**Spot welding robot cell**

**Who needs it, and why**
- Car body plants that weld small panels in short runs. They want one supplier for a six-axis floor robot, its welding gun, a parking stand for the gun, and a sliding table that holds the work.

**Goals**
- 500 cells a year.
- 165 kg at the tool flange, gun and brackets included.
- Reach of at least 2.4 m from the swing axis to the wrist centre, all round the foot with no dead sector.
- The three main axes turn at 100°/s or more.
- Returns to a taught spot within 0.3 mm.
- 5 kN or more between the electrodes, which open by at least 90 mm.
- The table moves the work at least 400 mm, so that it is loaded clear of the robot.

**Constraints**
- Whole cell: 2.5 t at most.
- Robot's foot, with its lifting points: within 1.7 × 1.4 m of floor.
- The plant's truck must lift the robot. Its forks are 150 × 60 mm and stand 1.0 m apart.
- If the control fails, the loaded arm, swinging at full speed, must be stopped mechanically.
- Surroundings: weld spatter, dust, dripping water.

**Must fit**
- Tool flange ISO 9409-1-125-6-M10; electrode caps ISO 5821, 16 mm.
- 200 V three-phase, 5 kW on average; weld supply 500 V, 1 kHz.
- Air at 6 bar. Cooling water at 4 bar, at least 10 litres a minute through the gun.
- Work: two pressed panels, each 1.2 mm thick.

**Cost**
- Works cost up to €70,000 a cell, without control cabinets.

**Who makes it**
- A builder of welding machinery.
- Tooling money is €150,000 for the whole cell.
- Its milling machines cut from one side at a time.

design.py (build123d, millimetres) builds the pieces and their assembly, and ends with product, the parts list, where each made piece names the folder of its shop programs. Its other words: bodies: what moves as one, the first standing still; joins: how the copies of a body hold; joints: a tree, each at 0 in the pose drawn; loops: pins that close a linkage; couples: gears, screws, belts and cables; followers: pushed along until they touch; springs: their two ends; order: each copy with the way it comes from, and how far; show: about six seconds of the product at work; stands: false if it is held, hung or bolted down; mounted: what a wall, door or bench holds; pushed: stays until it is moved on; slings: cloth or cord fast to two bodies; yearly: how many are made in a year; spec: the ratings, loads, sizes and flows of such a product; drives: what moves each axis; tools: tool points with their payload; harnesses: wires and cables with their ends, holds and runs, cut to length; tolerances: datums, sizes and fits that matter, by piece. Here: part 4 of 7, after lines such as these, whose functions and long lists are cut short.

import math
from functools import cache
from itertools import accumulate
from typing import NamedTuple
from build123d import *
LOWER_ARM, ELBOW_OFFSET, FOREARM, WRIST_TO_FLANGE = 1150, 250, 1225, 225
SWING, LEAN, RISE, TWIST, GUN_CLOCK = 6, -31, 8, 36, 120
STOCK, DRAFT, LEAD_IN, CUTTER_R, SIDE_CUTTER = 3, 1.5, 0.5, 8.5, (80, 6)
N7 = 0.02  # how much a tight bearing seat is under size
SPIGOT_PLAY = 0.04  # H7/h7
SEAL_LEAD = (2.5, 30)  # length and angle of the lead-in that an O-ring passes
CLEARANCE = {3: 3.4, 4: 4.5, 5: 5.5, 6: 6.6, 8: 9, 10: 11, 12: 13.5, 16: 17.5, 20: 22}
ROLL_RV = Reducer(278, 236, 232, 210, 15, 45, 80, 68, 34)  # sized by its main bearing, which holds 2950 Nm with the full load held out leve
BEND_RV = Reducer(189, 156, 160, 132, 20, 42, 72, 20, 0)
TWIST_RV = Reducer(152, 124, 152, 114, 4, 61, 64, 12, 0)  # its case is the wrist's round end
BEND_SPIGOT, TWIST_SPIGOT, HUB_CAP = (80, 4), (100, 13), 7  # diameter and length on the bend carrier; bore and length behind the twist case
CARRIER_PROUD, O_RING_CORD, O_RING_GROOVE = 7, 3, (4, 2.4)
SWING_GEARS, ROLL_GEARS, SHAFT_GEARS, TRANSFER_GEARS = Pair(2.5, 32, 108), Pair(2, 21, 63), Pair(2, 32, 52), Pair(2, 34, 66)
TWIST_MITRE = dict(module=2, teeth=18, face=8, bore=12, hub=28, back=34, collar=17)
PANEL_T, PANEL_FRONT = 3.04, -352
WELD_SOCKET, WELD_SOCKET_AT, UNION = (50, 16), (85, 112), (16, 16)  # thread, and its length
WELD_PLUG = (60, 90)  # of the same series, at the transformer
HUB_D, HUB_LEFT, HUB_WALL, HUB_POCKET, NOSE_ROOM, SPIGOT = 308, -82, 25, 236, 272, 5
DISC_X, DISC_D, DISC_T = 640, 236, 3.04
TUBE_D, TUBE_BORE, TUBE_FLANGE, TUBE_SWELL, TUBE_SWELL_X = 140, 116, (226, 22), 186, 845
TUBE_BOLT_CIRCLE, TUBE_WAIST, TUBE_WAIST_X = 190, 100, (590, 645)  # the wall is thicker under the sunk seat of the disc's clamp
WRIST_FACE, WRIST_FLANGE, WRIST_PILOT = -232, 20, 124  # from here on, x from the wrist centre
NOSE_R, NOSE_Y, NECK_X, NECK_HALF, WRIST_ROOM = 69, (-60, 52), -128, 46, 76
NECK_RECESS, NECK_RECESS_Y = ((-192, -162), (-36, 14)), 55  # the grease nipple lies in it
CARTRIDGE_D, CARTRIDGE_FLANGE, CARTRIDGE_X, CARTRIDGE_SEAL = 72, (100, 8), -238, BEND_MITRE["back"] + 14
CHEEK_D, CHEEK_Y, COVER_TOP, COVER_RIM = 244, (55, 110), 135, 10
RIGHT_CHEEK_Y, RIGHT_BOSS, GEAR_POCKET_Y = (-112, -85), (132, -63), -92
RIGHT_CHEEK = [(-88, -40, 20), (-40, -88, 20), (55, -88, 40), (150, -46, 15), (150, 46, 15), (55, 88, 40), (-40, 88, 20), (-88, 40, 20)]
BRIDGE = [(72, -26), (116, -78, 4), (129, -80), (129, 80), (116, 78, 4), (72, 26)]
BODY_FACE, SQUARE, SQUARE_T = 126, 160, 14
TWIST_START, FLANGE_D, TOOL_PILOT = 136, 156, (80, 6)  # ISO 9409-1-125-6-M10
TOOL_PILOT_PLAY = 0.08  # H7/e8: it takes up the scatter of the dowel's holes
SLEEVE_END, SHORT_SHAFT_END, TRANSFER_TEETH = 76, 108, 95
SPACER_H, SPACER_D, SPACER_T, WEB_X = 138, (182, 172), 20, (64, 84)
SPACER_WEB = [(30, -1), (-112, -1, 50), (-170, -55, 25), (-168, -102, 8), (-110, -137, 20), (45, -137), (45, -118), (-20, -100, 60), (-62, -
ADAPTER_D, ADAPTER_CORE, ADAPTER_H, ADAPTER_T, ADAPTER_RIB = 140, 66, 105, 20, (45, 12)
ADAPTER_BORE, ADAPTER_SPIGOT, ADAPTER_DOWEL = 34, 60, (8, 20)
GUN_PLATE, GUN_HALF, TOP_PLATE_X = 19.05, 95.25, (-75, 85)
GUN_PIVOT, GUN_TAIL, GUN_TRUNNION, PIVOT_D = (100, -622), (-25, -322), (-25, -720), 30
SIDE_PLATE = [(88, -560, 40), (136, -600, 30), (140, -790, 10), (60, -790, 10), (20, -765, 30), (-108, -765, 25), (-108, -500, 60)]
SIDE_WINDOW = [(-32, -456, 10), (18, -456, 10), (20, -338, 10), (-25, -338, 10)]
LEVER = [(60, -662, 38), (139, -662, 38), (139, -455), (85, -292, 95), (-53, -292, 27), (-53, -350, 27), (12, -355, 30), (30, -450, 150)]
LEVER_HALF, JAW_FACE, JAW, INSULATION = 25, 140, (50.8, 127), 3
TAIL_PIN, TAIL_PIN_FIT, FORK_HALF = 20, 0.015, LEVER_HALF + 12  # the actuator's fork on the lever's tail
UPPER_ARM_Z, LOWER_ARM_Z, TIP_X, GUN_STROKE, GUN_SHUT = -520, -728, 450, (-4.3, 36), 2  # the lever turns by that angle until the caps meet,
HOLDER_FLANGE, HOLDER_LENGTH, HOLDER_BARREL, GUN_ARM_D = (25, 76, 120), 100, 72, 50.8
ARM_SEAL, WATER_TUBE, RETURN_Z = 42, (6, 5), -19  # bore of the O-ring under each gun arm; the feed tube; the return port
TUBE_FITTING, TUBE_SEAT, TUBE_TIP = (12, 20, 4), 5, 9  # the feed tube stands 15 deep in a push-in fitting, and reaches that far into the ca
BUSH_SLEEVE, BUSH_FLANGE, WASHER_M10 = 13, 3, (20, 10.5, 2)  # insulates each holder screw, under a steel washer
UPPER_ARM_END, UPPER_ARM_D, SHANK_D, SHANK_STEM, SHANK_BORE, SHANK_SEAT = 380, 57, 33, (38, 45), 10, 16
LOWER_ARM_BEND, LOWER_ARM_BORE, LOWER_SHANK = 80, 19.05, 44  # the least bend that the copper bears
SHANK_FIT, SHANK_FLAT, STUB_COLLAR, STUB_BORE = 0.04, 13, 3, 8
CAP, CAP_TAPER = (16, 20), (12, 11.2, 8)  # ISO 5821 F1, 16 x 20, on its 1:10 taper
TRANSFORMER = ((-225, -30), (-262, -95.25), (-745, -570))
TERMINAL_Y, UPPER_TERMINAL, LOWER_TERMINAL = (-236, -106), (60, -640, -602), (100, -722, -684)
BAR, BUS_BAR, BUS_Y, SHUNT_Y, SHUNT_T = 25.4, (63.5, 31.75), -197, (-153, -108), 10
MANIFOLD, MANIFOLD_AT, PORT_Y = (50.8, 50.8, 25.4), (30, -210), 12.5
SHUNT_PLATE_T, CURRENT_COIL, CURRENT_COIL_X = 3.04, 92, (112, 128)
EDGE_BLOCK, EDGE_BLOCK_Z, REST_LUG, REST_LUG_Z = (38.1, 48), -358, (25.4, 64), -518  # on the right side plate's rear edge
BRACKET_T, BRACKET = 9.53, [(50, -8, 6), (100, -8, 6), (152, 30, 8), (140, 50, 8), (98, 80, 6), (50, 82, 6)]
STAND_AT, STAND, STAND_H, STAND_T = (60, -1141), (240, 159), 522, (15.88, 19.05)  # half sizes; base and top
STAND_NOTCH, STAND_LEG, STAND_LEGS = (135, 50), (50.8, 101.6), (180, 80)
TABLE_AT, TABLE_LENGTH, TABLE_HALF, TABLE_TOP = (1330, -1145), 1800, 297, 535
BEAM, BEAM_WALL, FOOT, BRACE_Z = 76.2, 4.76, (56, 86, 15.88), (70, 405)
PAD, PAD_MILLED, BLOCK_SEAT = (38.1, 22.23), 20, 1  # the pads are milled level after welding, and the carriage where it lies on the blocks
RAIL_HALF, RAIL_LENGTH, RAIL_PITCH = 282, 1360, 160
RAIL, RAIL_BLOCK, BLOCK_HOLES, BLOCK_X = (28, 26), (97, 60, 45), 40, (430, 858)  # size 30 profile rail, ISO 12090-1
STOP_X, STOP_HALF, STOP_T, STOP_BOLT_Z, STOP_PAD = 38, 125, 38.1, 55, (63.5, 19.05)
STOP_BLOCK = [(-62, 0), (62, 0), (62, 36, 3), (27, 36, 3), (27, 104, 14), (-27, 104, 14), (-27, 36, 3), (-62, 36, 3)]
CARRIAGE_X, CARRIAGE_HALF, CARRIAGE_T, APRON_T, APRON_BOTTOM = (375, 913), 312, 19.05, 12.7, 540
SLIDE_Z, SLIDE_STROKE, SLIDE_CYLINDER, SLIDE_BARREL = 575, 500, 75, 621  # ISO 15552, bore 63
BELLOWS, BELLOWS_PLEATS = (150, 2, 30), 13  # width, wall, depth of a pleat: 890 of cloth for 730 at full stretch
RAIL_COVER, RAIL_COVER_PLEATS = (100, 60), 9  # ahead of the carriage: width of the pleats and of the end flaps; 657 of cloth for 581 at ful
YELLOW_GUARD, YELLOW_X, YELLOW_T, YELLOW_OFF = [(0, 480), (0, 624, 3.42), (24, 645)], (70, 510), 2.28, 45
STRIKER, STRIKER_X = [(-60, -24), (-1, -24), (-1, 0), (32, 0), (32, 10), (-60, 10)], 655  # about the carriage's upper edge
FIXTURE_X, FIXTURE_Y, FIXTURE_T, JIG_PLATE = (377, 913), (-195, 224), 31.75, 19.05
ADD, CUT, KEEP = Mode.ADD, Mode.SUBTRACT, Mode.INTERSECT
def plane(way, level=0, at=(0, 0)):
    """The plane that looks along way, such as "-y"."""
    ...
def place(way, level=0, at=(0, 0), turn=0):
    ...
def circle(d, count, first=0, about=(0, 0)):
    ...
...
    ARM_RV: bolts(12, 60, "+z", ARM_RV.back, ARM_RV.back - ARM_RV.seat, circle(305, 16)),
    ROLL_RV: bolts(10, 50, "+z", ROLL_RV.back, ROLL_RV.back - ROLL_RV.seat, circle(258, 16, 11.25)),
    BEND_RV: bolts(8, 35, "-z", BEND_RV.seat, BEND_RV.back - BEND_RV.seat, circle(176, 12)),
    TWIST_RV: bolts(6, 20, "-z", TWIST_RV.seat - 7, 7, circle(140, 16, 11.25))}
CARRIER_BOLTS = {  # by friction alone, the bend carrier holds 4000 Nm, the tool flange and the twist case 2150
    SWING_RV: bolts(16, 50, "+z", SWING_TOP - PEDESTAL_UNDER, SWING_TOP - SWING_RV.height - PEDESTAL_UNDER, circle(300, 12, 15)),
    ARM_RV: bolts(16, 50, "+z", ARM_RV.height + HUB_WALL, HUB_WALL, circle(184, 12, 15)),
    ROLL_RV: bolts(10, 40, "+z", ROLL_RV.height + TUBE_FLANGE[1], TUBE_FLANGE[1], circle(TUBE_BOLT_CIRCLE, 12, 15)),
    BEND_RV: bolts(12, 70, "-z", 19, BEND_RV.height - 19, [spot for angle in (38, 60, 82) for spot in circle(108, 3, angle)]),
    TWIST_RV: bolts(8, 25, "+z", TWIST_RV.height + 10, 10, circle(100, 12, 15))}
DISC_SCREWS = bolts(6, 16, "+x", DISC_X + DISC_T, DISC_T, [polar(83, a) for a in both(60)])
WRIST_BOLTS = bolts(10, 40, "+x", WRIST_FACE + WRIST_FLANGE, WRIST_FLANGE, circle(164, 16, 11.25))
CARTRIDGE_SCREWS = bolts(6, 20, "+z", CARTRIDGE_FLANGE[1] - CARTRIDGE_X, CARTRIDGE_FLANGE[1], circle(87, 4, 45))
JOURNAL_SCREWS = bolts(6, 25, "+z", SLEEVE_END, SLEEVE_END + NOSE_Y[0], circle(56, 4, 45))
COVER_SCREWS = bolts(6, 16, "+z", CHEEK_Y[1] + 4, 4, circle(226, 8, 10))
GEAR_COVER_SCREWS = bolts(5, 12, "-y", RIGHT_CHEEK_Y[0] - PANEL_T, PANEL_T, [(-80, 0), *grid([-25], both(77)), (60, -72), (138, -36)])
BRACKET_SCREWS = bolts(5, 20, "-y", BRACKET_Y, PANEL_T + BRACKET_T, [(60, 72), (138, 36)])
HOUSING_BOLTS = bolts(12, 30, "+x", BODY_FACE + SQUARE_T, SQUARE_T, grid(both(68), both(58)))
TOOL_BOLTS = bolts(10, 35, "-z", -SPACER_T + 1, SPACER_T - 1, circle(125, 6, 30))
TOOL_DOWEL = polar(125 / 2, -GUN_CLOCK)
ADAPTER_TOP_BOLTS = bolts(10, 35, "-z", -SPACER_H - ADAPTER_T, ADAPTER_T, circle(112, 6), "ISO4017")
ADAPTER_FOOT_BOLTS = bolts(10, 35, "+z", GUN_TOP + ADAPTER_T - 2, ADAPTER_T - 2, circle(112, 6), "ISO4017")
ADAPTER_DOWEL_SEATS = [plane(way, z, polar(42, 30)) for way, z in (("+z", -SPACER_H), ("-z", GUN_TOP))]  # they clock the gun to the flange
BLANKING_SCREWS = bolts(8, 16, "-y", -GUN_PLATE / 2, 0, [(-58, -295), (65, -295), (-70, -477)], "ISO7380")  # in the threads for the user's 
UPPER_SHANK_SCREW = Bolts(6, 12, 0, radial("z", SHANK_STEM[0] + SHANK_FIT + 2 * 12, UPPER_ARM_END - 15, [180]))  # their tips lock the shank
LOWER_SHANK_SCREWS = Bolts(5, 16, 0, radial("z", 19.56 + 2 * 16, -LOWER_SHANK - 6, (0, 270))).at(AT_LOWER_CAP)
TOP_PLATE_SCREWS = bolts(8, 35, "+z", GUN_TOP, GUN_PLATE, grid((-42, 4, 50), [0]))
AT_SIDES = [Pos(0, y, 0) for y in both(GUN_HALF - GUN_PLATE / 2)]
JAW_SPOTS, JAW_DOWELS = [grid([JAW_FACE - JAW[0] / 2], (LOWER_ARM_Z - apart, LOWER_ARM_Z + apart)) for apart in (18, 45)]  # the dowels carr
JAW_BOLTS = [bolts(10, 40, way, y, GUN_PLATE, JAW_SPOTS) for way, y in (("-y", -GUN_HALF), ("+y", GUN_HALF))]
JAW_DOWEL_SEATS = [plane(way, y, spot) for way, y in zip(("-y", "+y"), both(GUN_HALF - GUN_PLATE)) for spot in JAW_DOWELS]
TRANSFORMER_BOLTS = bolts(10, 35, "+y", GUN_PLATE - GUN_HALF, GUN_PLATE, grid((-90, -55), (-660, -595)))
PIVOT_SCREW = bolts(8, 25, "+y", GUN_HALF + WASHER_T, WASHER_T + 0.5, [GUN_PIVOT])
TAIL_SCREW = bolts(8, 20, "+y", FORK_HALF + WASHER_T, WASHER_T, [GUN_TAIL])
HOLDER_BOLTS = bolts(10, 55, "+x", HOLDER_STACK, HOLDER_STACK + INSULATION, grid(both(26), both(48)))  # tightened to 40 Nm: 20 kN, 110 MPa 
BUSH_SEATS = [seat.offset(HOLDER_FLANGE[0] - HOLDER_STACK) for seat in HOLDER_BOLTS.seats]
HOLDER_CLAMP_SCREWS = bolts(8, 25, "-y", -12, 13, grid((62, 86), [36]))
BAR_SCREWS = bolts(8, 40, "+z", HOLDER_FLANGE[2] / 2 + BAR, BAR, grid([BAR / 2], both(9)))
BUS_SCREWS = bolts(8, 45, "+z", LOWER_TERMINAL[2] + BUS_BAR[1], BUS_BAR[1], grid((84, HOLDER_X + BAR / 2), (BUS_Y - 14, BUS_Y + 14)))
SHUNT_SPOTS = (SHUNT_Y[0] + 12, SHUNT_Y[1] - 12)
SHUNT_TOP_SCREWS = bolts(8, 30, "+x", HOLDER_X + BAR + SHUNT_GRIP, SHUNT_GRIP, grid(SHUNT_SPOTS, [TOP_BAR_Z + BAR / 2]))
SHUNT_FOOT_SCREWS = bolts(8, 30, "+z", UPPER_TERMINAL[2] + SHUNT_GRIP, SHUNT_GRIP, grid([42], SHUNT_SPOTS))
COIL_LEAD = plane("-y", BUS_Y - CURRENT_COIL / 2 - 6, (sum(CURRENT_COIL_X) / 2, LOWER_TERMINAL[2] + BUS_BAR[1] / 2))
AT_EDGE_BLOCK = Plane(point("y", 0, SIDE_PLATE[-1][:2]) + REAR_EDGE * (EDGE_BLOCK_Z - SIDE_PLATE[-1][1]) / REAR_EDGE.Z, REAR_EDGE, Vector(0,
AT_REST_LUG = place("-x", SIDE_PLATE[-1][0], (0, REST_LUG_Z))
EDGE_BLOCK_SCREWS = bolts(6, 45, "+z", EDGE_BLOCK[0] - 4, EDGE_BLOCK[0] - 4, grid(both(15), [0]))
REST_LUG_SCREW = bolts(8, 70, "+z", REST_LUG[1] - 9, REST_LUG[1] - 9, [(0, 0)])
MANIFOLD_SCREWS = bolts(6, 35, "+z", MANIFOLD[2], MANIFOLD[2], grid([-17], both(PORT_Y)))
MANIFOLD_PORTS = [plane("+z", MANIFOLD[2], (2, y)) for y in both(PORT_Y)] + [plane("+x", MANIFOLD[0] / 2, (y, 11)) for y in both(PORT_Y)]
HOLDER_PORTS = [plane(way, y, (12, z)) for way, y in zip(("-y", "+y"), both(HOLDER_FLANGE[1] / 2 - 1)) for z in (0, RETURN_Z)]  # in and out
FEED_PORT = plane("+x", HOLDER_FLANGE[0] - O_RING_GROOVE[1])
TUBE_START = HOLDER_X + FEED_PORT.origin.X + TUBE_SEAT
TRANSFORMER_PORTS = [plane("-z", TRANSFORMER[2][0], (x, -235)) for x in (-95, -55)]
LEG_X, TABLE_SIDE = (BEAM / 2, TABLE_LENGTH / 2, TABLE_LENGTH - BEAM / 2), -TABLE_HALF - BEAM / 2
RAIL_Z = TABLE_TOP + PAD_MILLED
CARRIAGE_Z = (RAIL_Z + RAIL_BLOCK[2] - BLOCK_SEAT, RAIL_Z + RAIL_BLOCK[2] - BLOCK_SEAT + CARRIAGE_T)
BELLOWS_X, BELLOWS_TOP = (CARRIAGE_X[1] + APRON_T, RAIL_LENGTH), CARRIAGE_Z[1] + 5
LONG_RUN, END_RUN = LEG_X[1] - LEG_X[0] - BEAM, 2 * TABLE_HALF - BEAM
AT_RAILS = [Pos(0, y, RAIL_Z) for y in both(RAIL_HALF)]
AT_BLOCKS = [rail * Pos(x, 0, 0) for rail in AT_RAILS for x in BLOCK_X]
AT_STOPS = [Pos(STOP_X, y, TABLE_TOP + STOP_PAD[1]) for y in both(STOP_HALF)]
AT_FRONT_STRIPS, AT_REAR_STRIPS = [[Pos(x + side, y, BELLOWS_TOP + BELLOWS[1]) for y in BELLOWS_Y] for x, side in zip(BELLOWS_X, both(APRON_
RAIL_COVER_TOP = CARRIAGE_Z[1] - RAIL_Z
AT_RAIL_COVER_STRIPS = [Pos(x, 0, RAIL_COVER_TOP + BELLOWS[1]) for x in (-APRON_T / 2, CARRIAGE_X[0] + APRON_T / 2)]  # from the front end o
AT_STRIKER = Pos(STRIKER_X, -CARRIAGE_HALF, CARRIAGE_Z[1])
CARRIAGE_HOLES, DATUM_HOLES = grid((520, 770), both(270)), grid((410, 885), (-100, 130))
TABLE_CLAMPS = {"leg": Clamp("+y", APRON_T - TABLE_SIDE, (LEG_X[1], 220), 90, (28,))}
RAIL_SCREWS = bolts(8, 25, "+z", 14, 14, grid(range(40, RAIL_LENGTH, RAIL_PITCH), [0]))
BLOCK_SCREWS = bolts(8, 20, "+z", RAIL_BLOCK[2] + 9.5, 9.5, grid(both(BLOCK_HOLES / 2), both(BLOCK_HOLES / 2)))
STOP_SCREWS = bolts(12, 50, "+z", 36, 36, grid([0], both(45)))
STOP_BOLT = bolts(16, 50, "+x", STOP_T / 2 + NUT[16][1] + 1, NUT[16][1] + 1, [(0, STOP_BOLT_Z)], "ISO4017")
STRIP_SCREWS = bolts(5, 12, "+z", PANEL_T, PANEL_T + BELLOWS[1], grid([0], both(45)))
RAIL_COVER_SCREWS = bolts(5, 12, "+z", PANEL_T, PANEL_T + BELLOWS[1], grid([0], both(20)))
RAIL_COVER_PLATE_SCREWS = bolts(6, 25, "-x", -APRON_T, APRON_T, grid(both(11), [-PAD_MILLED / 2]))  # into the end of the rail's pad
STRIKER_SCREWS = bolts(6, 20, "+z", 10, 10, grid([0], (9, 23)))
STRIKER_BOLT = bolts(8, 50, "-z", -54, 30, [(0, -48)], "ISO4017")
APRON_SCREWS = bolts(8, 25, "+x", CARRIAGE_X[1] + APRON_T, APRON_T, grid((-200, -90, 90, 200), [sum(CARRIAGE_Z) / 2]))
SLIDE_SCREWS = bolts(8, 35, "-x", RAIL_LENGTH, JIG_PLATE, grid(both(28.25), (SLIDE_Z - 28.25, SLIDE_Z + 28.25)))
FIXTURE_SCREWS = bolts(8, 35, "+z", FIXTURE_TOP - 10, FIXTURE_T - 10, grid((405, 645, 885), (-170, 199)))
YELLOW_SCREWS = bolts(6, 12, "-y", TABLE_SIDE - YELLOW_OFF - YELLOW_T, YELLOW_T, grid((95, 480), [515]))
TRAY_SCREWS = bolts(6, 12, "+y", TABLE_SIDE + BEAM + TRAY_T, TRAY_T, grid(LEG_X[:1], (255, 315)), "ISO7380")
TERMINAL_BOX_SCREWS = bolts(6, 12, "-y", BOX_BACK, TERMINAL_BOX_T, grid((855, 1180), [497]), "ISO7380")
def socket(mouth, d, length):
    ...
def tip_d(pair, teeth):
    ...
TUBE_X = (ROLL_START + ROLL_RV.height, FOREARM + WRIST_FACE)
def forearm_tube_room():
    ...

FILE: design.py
@cache
def forearm_tube_casting():
    rear, front, flange = TUBE_X[0] - SPIGOT - STOCK, TUBE_X[1] + STOCK, TUBE_X[0] + TUBE_FLANGE[1]
    with BuildPart() as tube:
        spun("x", [(0, rear), (TUBE_FLANGE[0], rear), (TUBE_FLANGE[0], flange + 2, 3), (TUBE_D, flange + 3, 3), (TUBE_D, DISC_X - 17, 3), (TUBE_SWELL - 4, DISC_X - 16, 3), (TUBE_SWELL - 4, DISC_X), (TUBE_D, DISC_X),
                   (TUBE_D, TUBE_SWELL_X - 18, 15), (TUBE_SWELL, TUBE_SWELL_X, 15), (TUBE_SWELL, front), (0, front)])
        add(drafted("y", rect((765, 815), both(30), 8), 50, [TUBE_D / 2 + 4]))  # pad for the user's fittings
        for clamp in FORE_CLAMPS.values():
            clamp_pad(clamp, 14)
        block((DISC_X - 25, DISC_X + 5), (-TUBE_SWELL, -TUBE_D / 2 - 0.5), both(TUBE_SWELL), CUT)  # the harness passes the collar here
        add(forearm_tube_room(), mode=CUT)
    return tube.part


@cache
def make_forearm_tube():
    rear, front = TUBE_X
    with BuildPart() as tube:
        add(forearm_tube_casting())
        faced("-x", rear - SPIGOT, TUBE_FLANGE[0] + 6)
        bored("-x", ROLL_RV.carrier, rear - SPIGOT, rear)
        faced("+x", front, TUBE_SWELL + 6)
        bored("+x", WRIST_PILOT, front, front - 18)
        backfaced("-x", rear + TUBE_FLANGE[1], TUBE_BOLT_CIRCLE - 20)
        drilled(CARRIER_BOLTS[ROLL_RV].at(AT_ROLL_RV), back=True)
        tapped(WRIST_BOLTS.at(Pos(FOREARM, 0, 0)))
        tapped(DISC_SCREWS.at(*AT_HALVES), through=17)
        threads([plane("+y", TUBE_D / 2 + 4, spot) for spot in grid((778, 802), both(18))], 6, 8)
        clamp_seat(FORE_CLAMPS["forearm"])
        clamp_seat(FORE_CLAMPS["disc"], height=9)
    return tube.part


@cache
def wrist_base_room():
    with BuildPart(mode=Mode.PRIVATE) as room:
        spun("x", [(0, CARTRIDGE_X - 5), (CARTRIDGE_D - 6, CARTRIDGE_X - 5), (CARTRIDGE_D - 6, -200), (WRIST_ROOM + 14, -192, 5), (WRIST_ROOM - 2, NECK_X, 20), (WRIST_ROOM - 2, -10), (0, -10)])
        spun("y", [(0, NOSE_Y[0] - 5), (36, NOSE_Y[0] - 5), (36, -38), (WRIST_ROOM, -38, 5), (WRIST_ROOM, NOSE_Y[1] + 5), (0, NOSE_Y[1] + 5)])
    return room.part


@cache
def wrist_base_casting():
    flange = WRIST_FACE + WRIST_FLANGE
    neck = crowned((NOSE_Y[0] + 3, NOSE_Y[1] - 3), NECK_HALF, 24)
    with BuildPart() as base:
        spun("x", [(0, CARTRIDGE_X - STOCK), (WRIST_PILOT + 6, CARTRIDGE_X - STOCK), (WRIST_PILOT + 8, WRIST_FACE - STOCK), (TUBE_SWELL, WRIST_FACE - STOCK), (TUBE_SWELL, flange + 2, 3), (0, flange + 4)])
        loft([sketch("x", flange, crowned(both(70), 70, 68)), sketch("x", flange + 30, crowned((-68, 66), 64, 56)), sketch("x", NECK_X, neck)])
        slab("x", neck, (NECK_X, 0))
        rod("y", 2 * NOSE_R, (NOSE_Y[0] - STOCK, NOSE_Y[1] + STOCK))
        add(wrist_base_room(), mode=CUT)
    return base.part


@cache
def make_wrist_base():
    with BuildPart() as base:
        add(wrist_base_casting())
        faced("-x", CARTRIDGE_X, WRIST_PILOT + 12)
        faced("-x", WRIST_FACE, TUBE_SWELL + 6, height=WRIST_FACE - CARTRIDGE_X, island=WRIST_PILOT - SPIGOT_PLAY)
        bored("-x", CARTRIDGE_D, CARTRIDGE_X, -196, through=True)
        faced("+y", NOSE_Y[1], 2 * NOSE_R + 4)
        faced("-y", NOSE_Y[0], 2 * NOSE_R + 4)
        faced("+y", NECK_RECESS_Y, NECK_RECESS, height=14)
        bored("+y", BEND_SPIGOT[0], NOSE_Y[1], NOSE_Y[1] - BEND_SPIGOT[1] - 3)
        bored("-y", 42, NOSE_Y[0], -36, through=True)
        backfaced("-x", WRIST_FACE + WRIST_FLANGE, 145)
        drilled(WRIST_BOLTS, back=True)
        tapped(CARTRIDGE_SCREWS.at(place("-x")))
        tapped(JOURNAL_SCREWS.at(AT_JOURNAL))
        tapped(CARRIER_BOLTS[BEND_RV].at(AT_BEND_RV))
        home_mark(plane("+z", NOSE_R, (0, NOSE_Y[0] + 5)))
        for way in WRIST_NIPPLES + WRIST_OUTLETS:
            grease_way(*way)
    return base.part


@cache
def bending_body_casting():
    cross = TRANSFER_GEARS.centres
    with BuildPart() as body:
        spun("y", [(0, CHEEK_Y[0]), (CHEEK_D - 4, CHEEK_Y[0], 8), (CHEEK_D, CHEEK_Y[1] + STOCK), (0, CHEEK_Y[1] + STOCK)])
        slab("y", [(50, -104), (116, -79, 20), (BODY_FACE + STOCK, -79), (BODY_FACE + STOCK, 79), (116, 79, 20), (50, 104)], (CHEEK_Y[0] + 1, 92))
        slab("y", BRIDGE, (RIGHT_CHEEK_Y[1] - 1, SQUARE / 2))
        add(drafted("y", RIGHT_CHEEK, RIGHT_CHEEK_Y[0] - STOCK, RIGHT_CHEEK_Y[1:], edge=4))
        half = RIGHT_BOSS[0] / 2
        add(drafted("y", [(-half, -half, half - 1), (BODY_FACE - 2, -half - 6), (BODY_FACE - 2, half + 6), (-half, half, half - 1)], RIGHT_CHEEK_Y[1] - 2, RIGHT_BOSS[1:]))
        grease_boss(HAND_OUTLETS[0][0], 30)
        for seat, _ in (HAND_NIPPLES[2], HAND_OUTLETS[2]):
            grease_boss(seat, 18, 18)
        boss("y", BEND_RV.flange + 9, (CHEEK_Y[1] + 4, NOSE_Y[1] + BEND_RV.height - BEND_RV.back + STOCK), mode=CUT)
        boss("y", BEND_RV.nose - 8, (CHEEK_Y[1], CHEEK_Y[0] - 1), mode=CUT)
        for teeth, x in ((TRANSFER_GEARS.wheel, 0), (TRANSFER_GEARS.pinion, cross)):
            boss("y", tip_d(TRANSFER_GEARS, teeth) + 7, (RIGHT_CHEEK_Y[0] - 4, GEAR_POCKET_Y), (x, 0), CUT)
        rod("y", 32, (GEAR_POCKET_Y - 1, 0), (cross, 0), CUT)
        rod("y", 83, (GEAR_POCKET_Y - 1, RIGHT_BOSS[1] + 1), mode=CUT)
        slab("x", rect((-TWIST_MITRE["back"], 26), both(23), 6), (cross - 22, BODY_FACE + 4), CUT)
    return body.part


@cache
def make_bending_body():
    cross, seat = (TRANSFER_GEARS.centres, 0), NOSE_Y[1] + BEND_RV.height - BEND_RV.back
    with BuildPart() as body:
        add(bending_body_casting())
        faced("+y", CHEEK_Y[1], CHEEK_D + 6)
        faced("+y", seat, BEND_RV.flange + 4)
        bored("+y", BEND_RV.nose, seat, CHEEK_Y[0] - 1, lead=SEAL_LEAD)
        faced("-y", RIGHT_CHEEK_Y[0], ((-94, 156), both(94)))
        bored("-y", 90 - N7, GEAR_POCKET_Y, RIGHT_BOSS[1] - 2)
        bored("-y", 47, GEAR_POCKET_Y, 4 - SLEEVE_END, cross)
        bored("-y", 40, 4 - SLEEVE_END, 7 - TWIST_MITRE["back"], cross, through=True)
        faced("+x", BODY_FACE, ((-SQUARE / 2 - 3, 102), both(SQUARE / 2 + 10)))
        bored("+x", TWIST_RV.pilot, BODY_FACE, BODY_FACE - 4)
        tapped(CASE_BOLTS[BEND_RV].at(AT_BEND_RV))
        tapped(COVER_SCREWS.at(place("+y")))
        tapped(GEAR_COVER_SCREWS)
        tapped(BRACKET_SCREWS)
        tapped(HOUSING_BOLTS)
        home_mark(plane("+z", RIGHT_BOSS[0] / 2 + 2, (0, RIGHT_BOSS[1] - 5)), 4)
        for way in HAND_NIPPLES + HAND_OUTLETS:
            grease_way(*way)
    return body.part


@cache
def make_wrist_cover():
    rim = CHEEK_Y[1] + COVER_RIM
    with BuildPart() as cover:
        turned(CHEEK_Y[1], [(CHEEK_D, rim), (200, 172, COVER_TOP)], [(192, 164, COVER_TOP - 7), (0, COVER_TOP)], edge=1)
        drilled(COVER_SCREWS, sunk=6)
        threads([COVER_PLUG], 6, 7, through=True)
    return cover.part


@cache
def make_gear_cover():
    with BuildPart() as cover:
        plate("y", RIGHT_CHEEK, (RIGHT_CHEEK_Y[0] - PANEL_T, RIGHT_CHEEK_Y[0]))
        drilled(GEAR_COVER_SCREWS)
        drilled(BRACKET_SCREWS)
    return cover.part


@cache
def make_conduit_bracket():
    with BuildPart() as bracket:
        plate("y", BRACKET, (BRACKET_Y, BRACKET_Y + BRACKET_T))
        drilled(BRACKET_SCREWS)
        tapped(HAND_CLAMPS["wrist"].bolts, through=BRACKET_T)
    return bracket.part


@cache
def twist_housing_casting():
    with BuildPart() as housing:
        add(drafted("x", rect(both(SQUARE / 2), both(SQUARE / 2), 10), BODY_FACE - STOCK, [BODY_FACE + SQUARE_T + STOCK]))
        boss("x", TWIST_RV.pilot - 8, (BODY_FACE + SQUARE_T + 4, BODY_FACE - 4), mode=CUT)
    return housing.part


@cache
def make_twist_housing():
    """The twist reducer's spigot passes through it, and centres both in the bending body."""
    seat = BODY_FACE + SQUARE_T
    with BuildPart() as housing:
        add(twist_housing_casting())
        for way, level in (("-x", BODY_FACE), ("+x", seat)):
            faced(way, level, (both(SQUARE / 2 + 6), both(SQUARE / 2 + 6)))
        bored("+x", TWIST_RV.pilot, seat, BODY_FACE, through=True, lead=SEAL_LEAD)
        drilled(CASE_BOLTS[TWIST_RV].at(AT_TWIST_RV), sunk=SQUARE_T - CASE_BOLTS[TWIST_RV].grip)
        drilled(HOUSING_BOLTS)
    return housing.part


@cache
def make_tool_flange():
    """ISO 9409-1-125-6-M10, with its face at z = 0."""
    thick = WRIST_TO_FLANGE - TWIST_START - TWIST_RV.height
    with BuildPart() as flange:
        turned(0, [(FLANGE_D, thick + 2)], [TOOL_PILOT, (20, thick), (TWIST_RV.carrier, thick + 2)])
        drilled(CARRIER_BOLTS[TWIST_RV].at(AT_TWIST_CARRIER), sunk=thick - CARRIER_BOLTS[TWIST_RV].grip)
        tapped(TOOL_BOLTS, through=thick + 2)
        holes([plane("-z", 0, TOOL_DOWEL)], 10, 12, blind=True, reamed=True)
        home_mark(*radial("z", FLANGE_D, thick - 3, [-GUN_CLOCK]))
    return flange.part


# ---- Gun
@cache
def crank_spacer_casting():
    with BuildPart() as spacer:
        spun("z", [(50, -SPACER_T), (SPACER_D[0], -SPACER_T, 8), (SPACER_D[0], STOCK), (TOOL_PILOT[0] + 8, STOCK), (TOOL_PILOT[0] + 6, 4), (50, 4)])
        spun("z", [(50, -SPACER_H - STOCK), (SPACER_D[1], -SPACER_H - STOCK), (SPACER_D[1], SPACER_T - SPACER_H, 8), (50, SPACER_T - SPACER_H)])
        for sign in (-1, 1):
            add(drafted("x", SPACER_WEB, sign * WEB_X[0], [sign * WEB_X[1]]))
        slab("x", [(-166, -106), (-166, -114), (-110, -135), (-60, -135), (-60, -120), (-100, -108)], both(WEB_X[0] + 2))
        for clamp in GUN_CLAMPS.values():
            clamp_pad(clamp, 14)
    return spacer.part


@cache
def make_crank_spacer():
    with BuildPart() as spacer:
        add(crank_spacer_casting())
        faced("+z", 0, SPACER_D[0] + 6, island=TOOL_PILOT[0] - TOOL_PILOT_PLAY)
        faced("-z", -SPACER_H, SPACER_D[1] + 6)
        bored("-z", ADAPTER_SPIGOT, -SPACER_H, 5 - SPACER_H)
        holes([-ADAPTER_DOWEL_SEATS[0]], ADAPTER_DOWEL[0], 11, blind=True, reamed=True)
        drilled(TOOL_BOLTS, sunk=SPACER_H - SPACER_T + 2)  # on through the lower flange, for a straight driver
        holes([plane("+z", 0, TOOL_DOWEL)], 10, 11, blind=True, reamed=True)
        tapped(ADAPTER_TOP_BOLTS, through=SPACER_T)
        for clamp in GUN_CLAMPS.values():
            clamp_seat(clamp)
    return spacer.part


WAIST = (GUN_TOP + ADAPTER_FOOT_BOLTS.grip, -SPACER_H - ADAPTER_T)


@cache
def gun_adapter_casting():
    spigot, (reach, thick) = ADAPTER_SPIGOT + 2 * STOCK, ADAPTER_RIB
    with BuildPart() as adapter:
        spun("z", [(ADAPTER_BORE, GUN_TOP - 4), (spigot, GUN_TOP - 4), (spigot + 2, GUN_TOP - STOCK), (ADAPTER_D, GUN_TOP - STOCK), (ADAPTER_D, WAIST[0] + 2), (ADAPTER_CORE, WAIST[0] + 2, 6),
                   (ADAPTER_CORE, WAIST[1] - 2, 6), (ADAPTER_D, WAIST[1] - 2), (ADAPTER_D, STOCK - SPACER_H), (spigot + 2, STOCK - SPACER_H), (spigot, 4 - SPACER_H), (ADAPTER_BORE, 4 - SPACER_H)])
        for angle in range(30, 360, 60):
            extrude(Rot(0, 0, angle) * sketch("z", WAIST[0], rect((ADAPTER_BORE / 2 + 4, reach), both(thick / 2), 4)), WAIST[1] - WAIST[0], dir=(0, 0, 1))
    return adapter.part


@cache
def make_gun_adapter():
    with BuildPart() as adapter:
        add(gun_adapter_casting())
        for way, face, back in (("-z", GUN_TOP, WAIST[0]), ("+z", -SPACER_H, WAIST[1])):
            faced(way, face, ADAPTER_D + 6, island=ADAPTER_SPIGOT - SPIGOT_PLAY)
            backfaced(way, back, 2 * ADAPTER_RIB[0] + 2)
        drilled(ADAPTER_TOP_BOLTS, back=True)
        drilled(ADAPTER_FOOT_BOLTS, back=True)
        for seat in ADAPTER_DOWEL_SEATS:
            holes([seat], ADAPTER_DOWEL[0], 11, blind=True, reamed=True)
    return adapter.part

@cache
def make_gun_top_plate():
    with BuildPart() as top:
        plate("z", rect(TOP_PLATE_X, both(GUN_HALF), 2), (GUN_TOP - GUN_PLATE, GUN_TOP), holes=[(ADAPTER_SPIGOT - 2 * STOCK, (0, 0))])
        bored("+z", ADAPTER_SPIGOT, GUN_TOP, GUN_TOP - 7)
        holes([-ADAPTER_DOWEL_SEATS[1]], ADAPTER_DOWEL[0], 11, blind=True, reamed=True)
        tapped(ADAPTER_FOOT_BOLTS, through=GUN_PLATE)
        drilled(TOP_PLATE_SCREWS.at(*AT_SIDES))
    return top.part


@cache
def make_gun_side_plate():
    top, face = GUN_TOP - GUN_PLATE, GUN_PLATE / 2
    with BuildPart() as side:
        plate("y", [(TOP_PLATE_X[0], top), (TOP_PLATE_X[1], top), *SIDE_PLATE], both(face), [SIDE_WINDOW])
        bored("+y", PIVOT_D, face, -face, GUN_PIVOT, through=True)
        bored("+y", 24, face, -face, GUN_TRUNNION, through=True)
        tapped(TOP_PLATE_SCREWS)
        tapped(BLANKING_SCREWS, through=GUN_PLATE)
        tapped(EDGE_BLOCK_SCREWS.at(AT_EDGE_BLOCK))
        tapped(REST_LUG_SCREW.at(AT_REST_LUG))
        for screws in (JAW_BOLTS[0], TRANSFORMER_BOLTS):
            drilled(screws.at(AT_SIDES[1]))
        holes([plane("+y", face, spot) for spot in JAW_DOWELS], 12, GUN_PLATE, reamed=True)
    return side.part


@cache
def make_edge_block():
    """Its two threads take the user's fittings."""
    height, length = EDGE_BLOCK
    with BuildPart() as part:
        sawn("x", (GUN_PLATE, height), both(length / 2), (0, height / 2))
        drilled(EDGE_BLOCK_SCREWS, sunk=height - EDGE_BLOCK_SCREWS.grip)
        threads([plane("-y", -GUN_PLATE / 2, (0, z)) for z in (12, 28)], 6, GUN_PLATE, through=True)
    return part.part


@cache
def make_rest_lug():
    height, length = REST_LUG
    with BuildPart() as lug:
        sawn("z", (GUN_PLATE, height), (0, length))
        drilled(REST_LUG_SCREW, sunk=length - REST_LUG_SCREW.grip)
    return lug.part


@cache
def make_fixed_jaw():
    with BuildPart() as jaw:
        sawn("y", JAW, both(GUN_HALF - GUN_PLATE), (JAW_FACE - JAW[0] / 2, LOWER_ARM_Z))
        tapped(HOLDER_BOLTS.at(AT_HOLDERS[1]))
        for screws in JAW_BOLTS:
            tapped(screws)
        holes(JAW_DOWEL_SEATS, 12, 23, blind=True, reamed=True)
    return jaw.part


@cache
def gun_lever_casting():
    with BuildPart() as lever:
        add(drafted("y", LEVER, 0, both(LEVER_HALF - 1)))
        add(drafted("y", rect((JAW_FACE - 32, JAW_FACE + STOCK), (UPPER_ARM_Z - 61, UPPER_ARM_Z + 61), 4), 0, both(HOLDER_FLANGE[1] / 2)))
        for end in both(LEVER_HALF + STOCK):
            boss("y", 64, (0, end), GUN_PIVOT)
    return lever.part


@cache
def make_gun_lever():
    with BuildPart() as lever:
        add(gun_lever_casting())
        faced("+y", LEVER_HALF, 70, GUN_PIVOT)
        faced("-y", -LEVER_HALF, 70, GUN_PIVOT)
        bored("+y", PIVOT_D + 6, LEVER_HALF, -LEVER_HALF, GUN_PIVOT, through=True)
        bored("+y", 24, LEVER_HALF - 1, -LEVER_HALF, GUN_TAIL, through=True)
        faced("+x", JAW_FACE, (both(46), (UPPER_ARM_Z - 68, UPPER_ARM_Z + 68)))
        tapped(HOLDER_BOLTS.at(AT_HOLDERS[0]))
    return lever.part


@cache
def make_pivot_bush():
    with BuildPart() as bush:
        turned(-22, [(PIVOT_D + 6.06, 0), (50, 3)], PIVOT_D + 0.07)
    return bush.part


@cache
def make_pivot_collar():
    with BuildPart() as collar:
        turned(LEVER_HALF + 3.25, [(60, 42), (80, GUN_HALF - GUN_PLATE)], PIVOT_D + 0.02)
    return collar.part


@cache
def make_pivot_shaft():
    with BuildPart() as shaft:
        turned(-GUN_HALF - 8, [(38, -GUN_HALF), (PIVOT_D - 0.03, GUN_HALF - 0.5)], edge=1)
        threads([plane("+z", GUN_HALF - 0.5)], 8, PIVOT_SCREW.depth)
    return shaft.part


@cache
def make_tail_pin():
    """Its head and an end washer hold it in the fork."""
    with BuildPart() as pin:
        turned(-FORK_HALF - 8, [(28, -FORK_HALF), (TAIL_PIN + TAIL_PIN_FIT, FORK_HALF)], edge=1)
        threads([plane("+z", FORK_HALF)], TAIL_SCREW.size, TAIL_SCREW.depth)
    return pin.part


@cache
def make_gun_actuator():
    """Servo motor and roller screw in line, about its trunnions."""
    with BuildPart() as actuator:
        slab("z", rect(both(35), both(35), 10), (-115, 280))
        slab("z", rect(both(54), both(54), 18), (-288, -115))
        fillet(actuator.edges().group_by(Axis.Z)[0], 12)
        block((-30, 40), (-150, -50), (-262, -182))  # terminal box
        block((-35, 35), (-190, -50), (-170, -100))  # brake and force sensor box
        rod("y", 44, both(GUN_HALF - GUN_PLATE - 0.2))
        rod("y", 19.95, both(GUN_HALF - 1))
        rod("z", 30.1, (60, 280), mode=CUT)
    return actuator.part


@cache
def make_gun_actuator_rod():
    eye = GUN_TAIL[1] - GUN_TRUNNION[1]
    with BuildPart() as ram:
        rod("z", 30, (110, eye - 60))
        slab("y", [(-19, eye - 66), (19, eye - 66), (19, eye + 20, 18), (-19, eye + 20, 18)], both(FORK_HALF))
        block(both(20), both(LEVER_HALF), (eye - 52, eye + 21), CUT)
        rod("y", TAIL_PIN, both(FORK_HALF), (0, eye), CUT)
    return ram.part


@cache
def make_dowel(d, length):
    with BuildPart() as dowel:
        turned(0, [(d, length)], edge=1)
    return dowel.part


@cache
def make_insulating_plate():
    with BuildPart() as insulator:
        plate("x", rect(both(HOLDER_FLANGE[1] / 2), both(HOLDER_FLANGE[2] / 2), 3), (-INSULATION, 0), holes=[(CLEARANCE[10], [(s.origin.Y, s.origin.Z) for s in HOLDER_BOLTS.seats])])
    return insulator.part


@cache
def make_insulating_bush():
    with BuildPart() as bush:
        ring(WASHER_M10[0], 10.3, (0, BUSH_FLANGE))
        ring(BUSH_SLEEVE - 0.5, 10.3, (0.5 - HOLDER_FLANGE[0], 0))
    return bush.part


@cache
def arm_holder_casting():
    thick, wide, high = HOLDER_FLANGE
    with BuildPart() as holder:
        add(drafted("x", rect(both(wide / 2 + 1), (-high / 2 - 1, high / 2 + STOCK), 4), -STOCK, [thick + 1]))
        add(drafted("x", rect(both(HOLDER_BARREL / 2 + 1), both(HOLDER_BARREL / 2 + 1), 16), thick, [HOLDER_LENGTH + STOCK]))
        add(drafted("x", rect(both(15), (20, 48), 4), thick, [HOLDER_LENGTH + STOCK]))
        boss("x", GUN_ARM_D - 10, (HOLDER_LENGTH + 4, thick + STOCK), mode=CUT)
    return holder.part


@cache
def make_arm_holder():
    thick, wide, high = HOLDER_FLANGE
    with BuildPart() as holder:
        add(arm_holder_casting())
        faced("-x", 0, (both(wide / 2 + 6), both(high / 2 + 8)))
        faced("+x", HOLDER_LENGTH, (both(42), (-42, 54)))
        bored("+x", GUN_ARM_D, HOLDER_LENGTH, thick)
        spotfaces([FEED_PORT], ARM_SEAL + 2 * O_RING_CORD, O_RING_GROOVE[1])
        faced("+z", high / 2, ((-8, thick + 8), both(wide / 2 + 8)))
        slit(plane("-y", 1, (75, 62)), 80, 2)
        spotfaces(BUSH_SEATS, 21, 2)
        holes(BUSH_SEATS, BUSH_SLEEVE, thick)
        drilled(HOLDER_CLAMP_SCREWS, sunk=26)
        tapped(HOLDER_CLAMP_SCREWS, through=36)
        tapped(BAR_SCREWS)
        spotfaces(HOLDER_PORTS, 21, 3)
        threads(HOLDER_PORTS, 10, 9, pitch=1)
        holes(HOLDER_PORTS[:2], 6, wide - 2)
        threads([FEED_PORT], 8, 7, pitch=1)  # water in, to the inner tube
        holes([plane("+x", thick, (0, RETURN_Z + 0.5))], 5, 12, blind=True)  # water out, from round the inner tube
    return holder.part


@cache
def make_upper_gun_arm():
    with BuildPart() as arm:
        turned(ARM_ROOT, [(GUN_ARM_D, HOLDER_X + HOLDER_LENGTH + 2), (UPPER_ARM_D, UPPER_ARM_END)], [(19, UPPER_ARM_END - SHANK_STEM[1]), (SHANK_STEM[0], UPPER_ARM_END)])
        tapped(UPPER_SHANK_SCREW, through=UPPER_SHANK_SCREW.length + 1)
    return arm.part


def lower_path(end, start=ARM_ROOT):
    """Along the lower gun arm, and up the electrode's axis to that level from the cap's rim."""
    corner = (LOWER_ARM_Z - AT_LOWER_CAP.position.Z) / math.cos(math.radians(GUN_SHUT))
    bend, tip = [(AT_LOWER_CAP * Pos(0, 0, level)).position for level in (corner, end)]
    return [(start, LOWER_ARM_Z), (bend.X, bend.Z, LOWER_ARM_BEND), (tip.X, tip.Z)]


@cache
def make_lower_gun_arm():
    with BuildPart() as arm:
        bent(GUN_ARM_D, LOWER_ARM_BORE, lower_path(-LOWER_SHANK))
        holes([Plane(AT_LOWER_CAP).offset(-LOWER_SHANK)], 19.5, SHANK_SEAT, reamed=True)
        tapped(LOWER_SHANK_SCREWS, through=LOWER_SHANK_SCREWS.length + 1)
    return arm.part


@cache
def make_upper_shank():
    """Its stem bottoms in the arm and runs out in a cone, with no shoulder; 6 kN at the cap bend it with 80 MPa."""
    start, stem = UPPER_ARM_END - SHANK_STEM[1], SHANK_STEM[0] + SHANK_FIT
    seat = plane("-y", -SHANK_FLAT, (0, TIP_X))
    with BuildPart() as shank:
        turned(start, [(stem, UPPER_ARM_END + 2), (stem, SHANK_D, UPPER_ARM_END + 25), (SHANK_D, TIP_X + 6), (SHANK_D, 16, TIP_X + 17)])
        holes([plane("-z", start)], SHANK_BORE, TIP_X + 6 - start, blind=True)
        spotfaces([seat], 19, 4)
        holes([seat], CAP_TAPER[0], 10, blind=True, reamed=True)
    return shank.part


@cache
def make_cap_stub():
    with BuildPart() as stub:
        turned(-STUB_COLLAR - 7, [(CAP_TAPER[0] + 0.05, -STUB_COLLAR), (18, -1), (CAP_TAPER[0], 0), CAP_TAPER], edge=0.3)
        holes([plane("+z", CAP_TAPER[2])], STUB_BORE, CAP_TAPER[2] + STUB_COLLAR + 7)
    return stub.part


@cache
def make_lower_shank():
    """With the cap's rim at z = 0."""
    with BuildPart() as shank:
        turned(0.5 - SHANK_SEAT - LOWER_SHANK, [(19.56, -LOWER_SHANK), (22, CAP[0], -1), (CAP_TAPER[0], 0), CAP_TAPER], edge=0.3)
        holes([plane("+z", CAP_TAPER[2])], STUB_BORE, CAP_TAPER[2] + LOWER_SHANK + SHANK_SEAT)
    return shank.part


@cache
def make_electrode_cap():
    (d, length), (mouth, _, _), depth = CAP, CAP_TAPER, 9.5
    with BuildPart() as cap:
        spun("z", [(mouth, 0), (d, 0), (d, length - 8, 8), (6, length), (0, length), (0, depth), (mouth - depth / 10, depth)])
    return cap.part


def water_tube(path, cap):
    """Its end is cut at 45 degrees, so that the cap's floor cannot shut it."""
    d = WATER_TUBE[0]
    with BuildPart() as tube:
        bent(*WATER_TUBE, path)
        add(cap * Pos(0, 0, TUBE_TIP + 0.3 - d / 2) * Rot(0, -45, 0) * Solid.make_cylinder(d, d), mode=CUT)
    return tube.part


@cache
def make_upper_water_tube():
    return water_tube([(TUBE_START, UPPER_ARM_Z), (TIP_X, UPPER_ARM_Z, 9), (TIP_X, UPPER_TIP - TUBE_TIP)], AT_UPPER_CAP)


@cache
def make_lower_water_tube():
    return water_tube(lower_path(TUBE_TIP, TUBE_START), AT_LOWER_CAP)


@cache
def make_transformer():
    xs, ys, zs = TRANSFORMER
    with BuildPart() as transformer:
        slab("x", rect(ys, zs, 6), xs)
        socket(TRANSFORMER_SOCKET, WELD_SOCKET[0], 22)
        tapped(TRANSFORMER_BOLTS)
        threads([TIE_MOUNT], 6, 12)
        threads(TRANSFORMER_PORTS, 10, 9, pitch=1)
        socket(THERMOSTAT_SOCKET, 12, 12)
    return transformer.part


TRANSFORMER_SOCKET = plane("-z", TRANSFORMER[2][0] - 20, (-170, -225))
THERMOSTAT_SOCKET = plane("-z", TRANSFORMER[2][0] - 10, (-120, -170))
TIE_MOUNT, TIE_MOUNT_H = plane("-y", TRANSFORMER[1][0], (-70, -660)), 44


@cache
def make_weld_plug():
    """Its ring screws onto the transformer's socket, whose mouth is at z = 0."""
    (d, engaged), (ring_d, length) = WELD_SOCKET, WELD_PLUG
    with BuildPart() as plug:
        spun("z", [(0, 0), (d, 0), (d, -engaged), (ring_d, -engaged), (ring_d, 14, 2), (d, 14), (d, length - 32), (40, length - 22), (40, length, 5), (0, length)])
        rod("z", 5, (-engaged, 14), circle(ring_d + 2, 12), CUT)
        slab("z", circle(48, 6), (length - 20, length - 8))
    return plug.part


@cache
def make_tie_mount():
    with BuildPart() as mount:
        spun("z", [(0, -8), (6, -8), (6, 0), (14, 0), (14, TIE_MOUNT_H), (0, TIE_MOUNT_H)])
        block(both(8), both(8), (TIE_MOUNT_H - 10, TIE_MOUNT_H))
        for spans in ((both(9), both(4.5)), (both(4.5), both(9))):
            block(*spans, (TIE_MOUNT_H - 7, TIE_MOUNT_H - 3), CUT)
    return mount.part


@cache
def make_transformer_face():
    """The cast resin block from which the secondary terminals stand."""
    with BuildPart() as face:
        slab("x", rect((TERMINAL_Y[0] - 10, TERMINAL_Y[1] + 4), (LOWER_TERMINAL[1] - 10, UPPER_TERMINAL[2] + 18), 15), (TRANSFORMER[0][1], TRANSFORMER[0][1] + 14))
    return face.part


@cache
def make_terminal(terminal):
    with BuildPart() as copper:
        block((TRANSFORMER[0][1] + 14, terminal[0]), TERMINAL_Y, terminal[1:])
        for screws in TERMINAL_SCREWS[terminal]:
            tapped(screws)
    return copper.part


TERMINAL_SCREWS = {UPPER_TERMINAL: [SHUNT_FOOT_SCREWS, MANIFOLD_SCREWS.at(AT_MANIFOLDS[0])], LOWER_TERMINAL: [BUS_SCREWS._replace(seats=BUS_SCREWS.seats[:2]), MANIFOLD_SCREWS.at(AT_MANIFOLDS[1])]}


@cache
def make_bus_bar():
    with BuildPart() as bar:
        sawn("x", BUS_BAR, (5, HOLDER_X + BAR), (BUS_Y, LOWER_TERMINAL[2] + BUS_BAR[1] / 2))
        drilled(BUS_SCREWS)
    return bar.part


@cache
def make_cross_bar():
    """Both faces that pass the welding current are milled."""
    left, right, top, across = BUS_Y - 28, BUS_Y + 28, LOWER_TERMINAL[2], (HOLDER_X - 6, HOLDER_X + BAR + 6)
    pad = [(45, CROSS_BAR_Z + STOCK), (-45, CROSS_BAR_Z + STOCK), (-60, CROSS_BAR_Z - 1)]
    with BuildPart() as bar:
        plate("x", [(left, top + STOCK), (left, CROSS_BAR_Z - BAR, 40), (45, CROSS_BAR_Z - BAR), *pad, (right, CROSS_BAR_Z - 1, 15), (right, top + STOCK)], (HOLDER_X, HOLDER_X + BAR))
        faced("+z", top, (across, (left - 6, right + 6)))
        faced("+z", CROSS_BAR_Z, (across, (-66, 51)))
        tapped(BUS_SCREWS._replace(seats=BUS_SCREWS.seats[2:]))
        drilled(BAR_SCREWS.at(AT_HOLDERS[1]), back=True)
    return bar.part


@cache
def make_top_bar():
    with BuildPart() as bar:
        sawn("y", (BAR, BAR), (SHUNT_Y[0], 70), (HOLDER_X + BAR / 2, TOP_BAR_Z + BAR / 2))
        drilled(BAR_SCREWS.at(AT_HOLDERS[0]))
        tapped(SHUNT_TOP_SCREWS, through=BAR)
    return bar.part


@cache
def make_shunt():
    x, z = HOLDER_X + BAR + SHUNT_T / 2, UPPER_TERMINAL[2] + SHUNT_T / 2
    with BuildPart() as shunt:
        folded("y", [(25, z), (x, z, 60), (x, TOP_BAR_Z + BAR)], SHUNT_T, SHUNT_Y)
        drilled(SHUNT_TOP_SCREWS)
        drilled(SHUNT_FOOT_SCREWS)
    return shunt.part


@cache
def make_shunt_plate():
    """Spreads the screws' force over the foils."""
    with BuildPart() as part:
        plate("z", rect(both((SHUNT_Y[1] - SHUNT_Y[0]) / 2), both(BAR / 2), 2), (0, SHUNT_PLATE_T), holes=[(CLEARANCE[8], [(y - sum(SHUNT_Y) / 2, 0) for y in SHUNT_SPOTS])])
    return part.part


@cache
def make_current_coil():
    (rear, front), centre = CURRENT_COIL_X, (BUS_Y, COIL_LEAD.origin.Z)
    with BuildPart() as coil:
        spun("x", [(0, rear), (CURRENT_COIL, rear, 5), (CURRENT_COIL, front, 5), (0, front)], centre)
        socket(COIL_LEAD, 8, 10)
        block(CURRENT_COIL_X, *[(c - side / 2, c + side / 2) for c, side in zip(centre, BUS_BAR)], CUT)
    return coil.part


@cache
def make_water_manifold():
    with BuildPart() as manifold:
        sawn("x", MANIFOLD[1:], both(MANIFOLD[0] / 2), (0, MANIFOLD[2] / 2))
        threads(MANIFOLD_PORTS, 10, 9, pitch=1)
        holes(MANIFOLD_PORTS[2:], 6, 25, blind=True)
        drilled(MANIFOLD_SCREWS)
    return manifold.part


# ---- Gun stand
@cache
def make_stand_base():
    with BuildPart() as base:
        plate("z", rect(both(STAND[0]), both(STAND[1]), 5), (0, STAND_T[0]), holes=[(14, grid(both(STAND[0] - 18), both(STAND[1] - 18)))])
    return base.part


@cache
def make_stand_leg():
    with BuildPart() as leg:
        sawn("z", STAND_LEG, (STAND_T[0], STAND_H - STAND_T[1]), wall=BEAM_WALL)
    return leg.part


@cache
def make_stand_top():
    (x, y), (half, end) = STAND, STAND_NOTCH
    with BuildPart() as top:
        plate("z", [(-x, -y, 5), (-half, -y, 5), (-half, end, 12), (half, end, 12), (half, -y, 5), (x, -y, 5), (x, y, 5), (-x, y, 5)], (STAND_H - STAND_T[1], STAND_H), holes=[(16, grid(both(STAND_LEGS[0]), [-STAND_LEGS[1]]))])
    return top.part


# ---- Slide table
@cache
def make_table_foot():
    with BuildPart() as foot:
        plate("z", rect(both(FOOT[0]), (-FOOT[1] - 20, FOOT[1] - 40), 5), (0, FOOT[2]), holes=[(18, grid(both(25), [-80]))])
    return foot.part


@cache
def make_table_leg():
    with BuildPart() as leg:
        sawn("z", (BEAM, BEAM), (FOOT[2], TABLE_TOP - BEAM), wall=BEAM_WALL)
        tapped(TRAY_SCREWS.at(Pos(-LEG_X[0], TABLE_HALF, 0)), through=BEAM_WALL)
    return leg.part


@cache
def make_clamp_plate():
    clamp = TABLE_CLAMPS["leg"]
    with BuildPart() as pad:
        plate("y", rect(*clamp.spans(2), 3), (-TABLE_SIDE, clamp.level))
        tapped(clamp.bolts, through=APRON_T)
    return pad.part


@cache
def make_long_beam():
    with BuildPart() as beam:
        sawn("x", (BEAM, BEAM), (0, TABLE_LENGTH), (-TABLE_HALF, TABLE_TOP - BEAM / 2), BEAM_WALL)
        for screws in (YELLOW_SCREWS.at(Pos(0, YELLOW_OFF)), TERMINAL_BOX_SCREWS):
            tapped(screws, through=BEAM_WALL)
    return beam.part


@cache
def make_cross_beam():
    with BuildPart() as beam:
        sawn("y", (BEAM, BEAM), both(END_RUN / 2), (0, TABLE_TOP - BEAM / 2), BEAM_WALL)
    return beam.part


def brace_angle(run):
    return math.degrees(math.atan2(BRACE_Z[1] - BRACE_Z[0], run))


@cache
def make_brace(run):
    with BuildPart() as brace:
        sawn("x", (BEAM, BEAM), both(math.hypot(run, BRACE_Z[1] - BRACE_Z[0]) / 2), wall=BEAM_WALL, mitre=brace_angle(run))
    return brace.part


@cache
def make_rail_pad():
    with BuildPart() as pad:
        sawn("x", PAD, (0, RAIL_LENGTH), (0, PAD[1] / 2 - PAD_MILLED))
        faced("+z", 0, ((-6, RAIL_LENGTH + 6), both(PAD[0] / 2 + 6)))
        tapped(RAIL_SCREWS, through=PAD_MILLED)
        tapped(RAIL_COVER_PLATE_SCREWS)
    return pad.part


@cache
def make_stop_pad():
    with BuildPart() as pad:
        sawn("y", STOP_PAD, both(END_RUN / 2), (STOP_X, TABLE_TOP + STOP_PAD[1] / 2))
        tapped(STOP_SCREWS.at(*AT_STOPS), through=STOP_PAD[1])
    return pad.part


@cache
def make_stop_block():
    with BuildPart() as stop:
        plate("x", STOP_BLOCK, both(STOP_T / 2))
        drilled(STOP_SCREWS)
        tapped(STOP_BOLT, through=STOP_T)
    return stop.part


@cache
def make_end_wall():
    with BuildPart() as wall:
        plate("x", rect(both(RAIL_HALF + BELLOWS[0] / 2), (TABLE_TOP, BELLOWS_TOP), 3), (RAIL_LENGTH, RAIL_LENGTH + JIG_PLATE), holes=[(46, (0, SLIDE_Z))])
        drilled(SLIDE_SCREWS)
        tapped(STRIP_SCREWS.at(*AT_REAR_STRIPS))
    return wall.part


def rail_section(play):
    half, high = RAIL[0] / 2 + play, RAIL[1] + play
    side = [(half, 0), (half, 8), (half - 4, 12), (half - 4, 16), (half, 20), (half, high)]
    return side + [(-u, v) for u, v in side[::-1]]


@cache
def make_guide_rail():
    with BuildPart() as rail:
        slab("x", rail_section(0), (2, RAIL_LENGTH - 2))
        drilled(RAIL_SCREWS, sunk=12)
    return rail.part


@cache
def make_guide_block():
    length, width, height = RAIL_BLOCK
    with BuildPart() as runner:
        block(both(length / 2), both(width / 2), (6, height))
        slab("x", rail_section(0.04), both(length / 2), CUT)
        tapped(BLOCK_SCREWS, through=BLOCK_SCREWS.depth)
    return runner.part

@cache
def make_carriage():
    with BuildPart() as carriage:
        plate("z", rect(CARRIAGE_X, both(CARRIAGE_HALF), 3), CARRIAGE_Z)
        for x, y in grid(BLOCK_X, both(RAIL_HALF)):
            faced("-z", CARRIAGE_Z[0] + BLOCK_SEAT, ((x - 64, x + 64), (y - 40, y + 40)), height=BLOCK_SEAT)
        drilled(BLOCK_SCREWS.at(*AT_BLOCKS), sunk=CARRIAGE_T - BLOCK_SEAT - BLOCK_SCREWS.grip)
        tapped(STRIKER_SCREWS.at(AT_STRIKER))
        holes([plane("+z", CARRIAGE_Z[1], spot) for spot in CARRIAGE_HOLES], 8.5, CARRIAGE_T)
        tapped(FIXTURE_SCREWS, through=CARRIAGE_T)
        tapped(APRON_SCREWS)
        tapped(RAIL_COVER_SCREWS.at(AT_RAIL_COVER_STRIPS[1]).at(*AT_RAILS))
    return carriage.part


@cache
def make_apron():
    half, top, notch = RAIL_HALF + BELLOWS[0] / 2, BELLOWS_TOP, RAIL_Z + RAIL[1] + 4
    notches = [corner for y in both(RAIL_HALF) for corner in ((y - 24, APRON_BOTTOM), (y - 24, notch, 3), (y + 24, notch, 3), (y + 24, APRON_BOTTOM))]
    with BuildPart() as apron:
        plate("x", [(-half, APRON_BOTTOM, 3), *notches, (half, APRON_BOTTOM, 3), (half, top, 3), (-half, top, 3)], (CARRIAGE_X[1], CARRIAGE_X[1] + APRON_T))
        drilled(APRON_SCREWS)
        tapped(STRIP_SCREWS.at(*AT_FRONT_STRIPS))
        threads([plane("+x", CARRIAGE_X[1] + APRON_T, (0, SLIDE_Z))], 16, APRON_T, through=True, pitch=1.5)
    return apron.part


def pleated(xs, count, width, top, bottom):
    """Pleated cloth between two places along x, which hangs down to the level bottom."""
    _, wall, pleat = BELLOWS
    step = (xs[1] - xs[0]) / (2 * count)
    arch = lambda less: [(less - width / 2, bottom), (less - width / 2, top + wall - less), (width / 2 - less, top + wall - less), (width / 2 - less, bottom)]
    loft([sketch("x", xs[0] + k * step, arch(pleat * (k % 2)) + arch(pleat * (k % 2) + wall)[::-1]) for k in range(2 * count + 1)], ruled=True)


@cache
def make_bellows():
    width, wall, _ = BELLOWS
    with BuildPart() as bellows:
        pleated(BELLOWS_X, BELLOWS_PLEATS, width, BELLOWS_TOP, APRON_BOTTOM)
        for strip in (AT_FRONT_STRIPS[1], AT_REAR_STRIPS[1]):
            block([strip.position.X + x for x in both(APRON_T / 2)], both(width / 2), (BELLOWS_TOP, BELLOWS_TOP + wall))  # end flaps
            drilled(STRIP_SCREWS.at(strip))
    return bellows.part


@cache
def make_bellows_strip():
    with BuildPart() as strip:
        plate("z", rect(both(APRON_T / 2), both(BELLOWS[0] / 2), 2), (0, PANEL_T))
        drilled(STRIP_SCREWS)
    return strip.part


@cache
def make_rail_cover():
    """From the front end of its rail to the carriage."""
    width, flap = RAIL_COVER
    with BuildPart() as cover:
        pleated((0, CARRIAGE_X[0]), RAIL_COVER_PLEATS, width, RAIL_COVER_TOP, 1)
        for strip in AT_RAIL_COVER_STRIPS:
            block([strip.position.X + x for x in both(APRON_T / 2)], both(flap / 2), (RAIL_COVER_TOP, RAIL_COVER_TOP + BELLOWS[1]))  # end flaps
            drilled(RAIL_COVER_SCREWS.at(strip))
    return cover.part


@cache
def make_rail_cover_plate():
    """Screwed on, as the guide blocks come onto the rails from this end."""
    with BuildPart() as holder:
        plate("x", rect(both(RAIL_COVER[0] / 2), (1 - PAD_MILLED, RAIL_COVER_TOP), 3), (-APRON_T, 0))
        drilled(RAIL_COVER_PLATE_SCREWS)
        tapped(RAIL_COVER_SCREWS.at(AT_RAIL_COVER_STRIPS[0]))
    return holder.part


@cache
def make_rail_cover_strip():
    with BuildPart() as strip:
        plate("z", rect(both(APRON_T / 2), both(RAIL_COVER[1] / 2), 2), (0, PANEL_T))
        drilled(RAIL_COVER_SCREWS)
    return strip.part


@cache
def make_striker():
    with BuildPart() as striker:
        plate("x", [(*corner, 0.5) for corner in STRIKER], both(JIG_PLATE / 2))
        drilled(STRIKER_SCREWS)
        tapped(STRIKER_BOLT)
    return striker.part
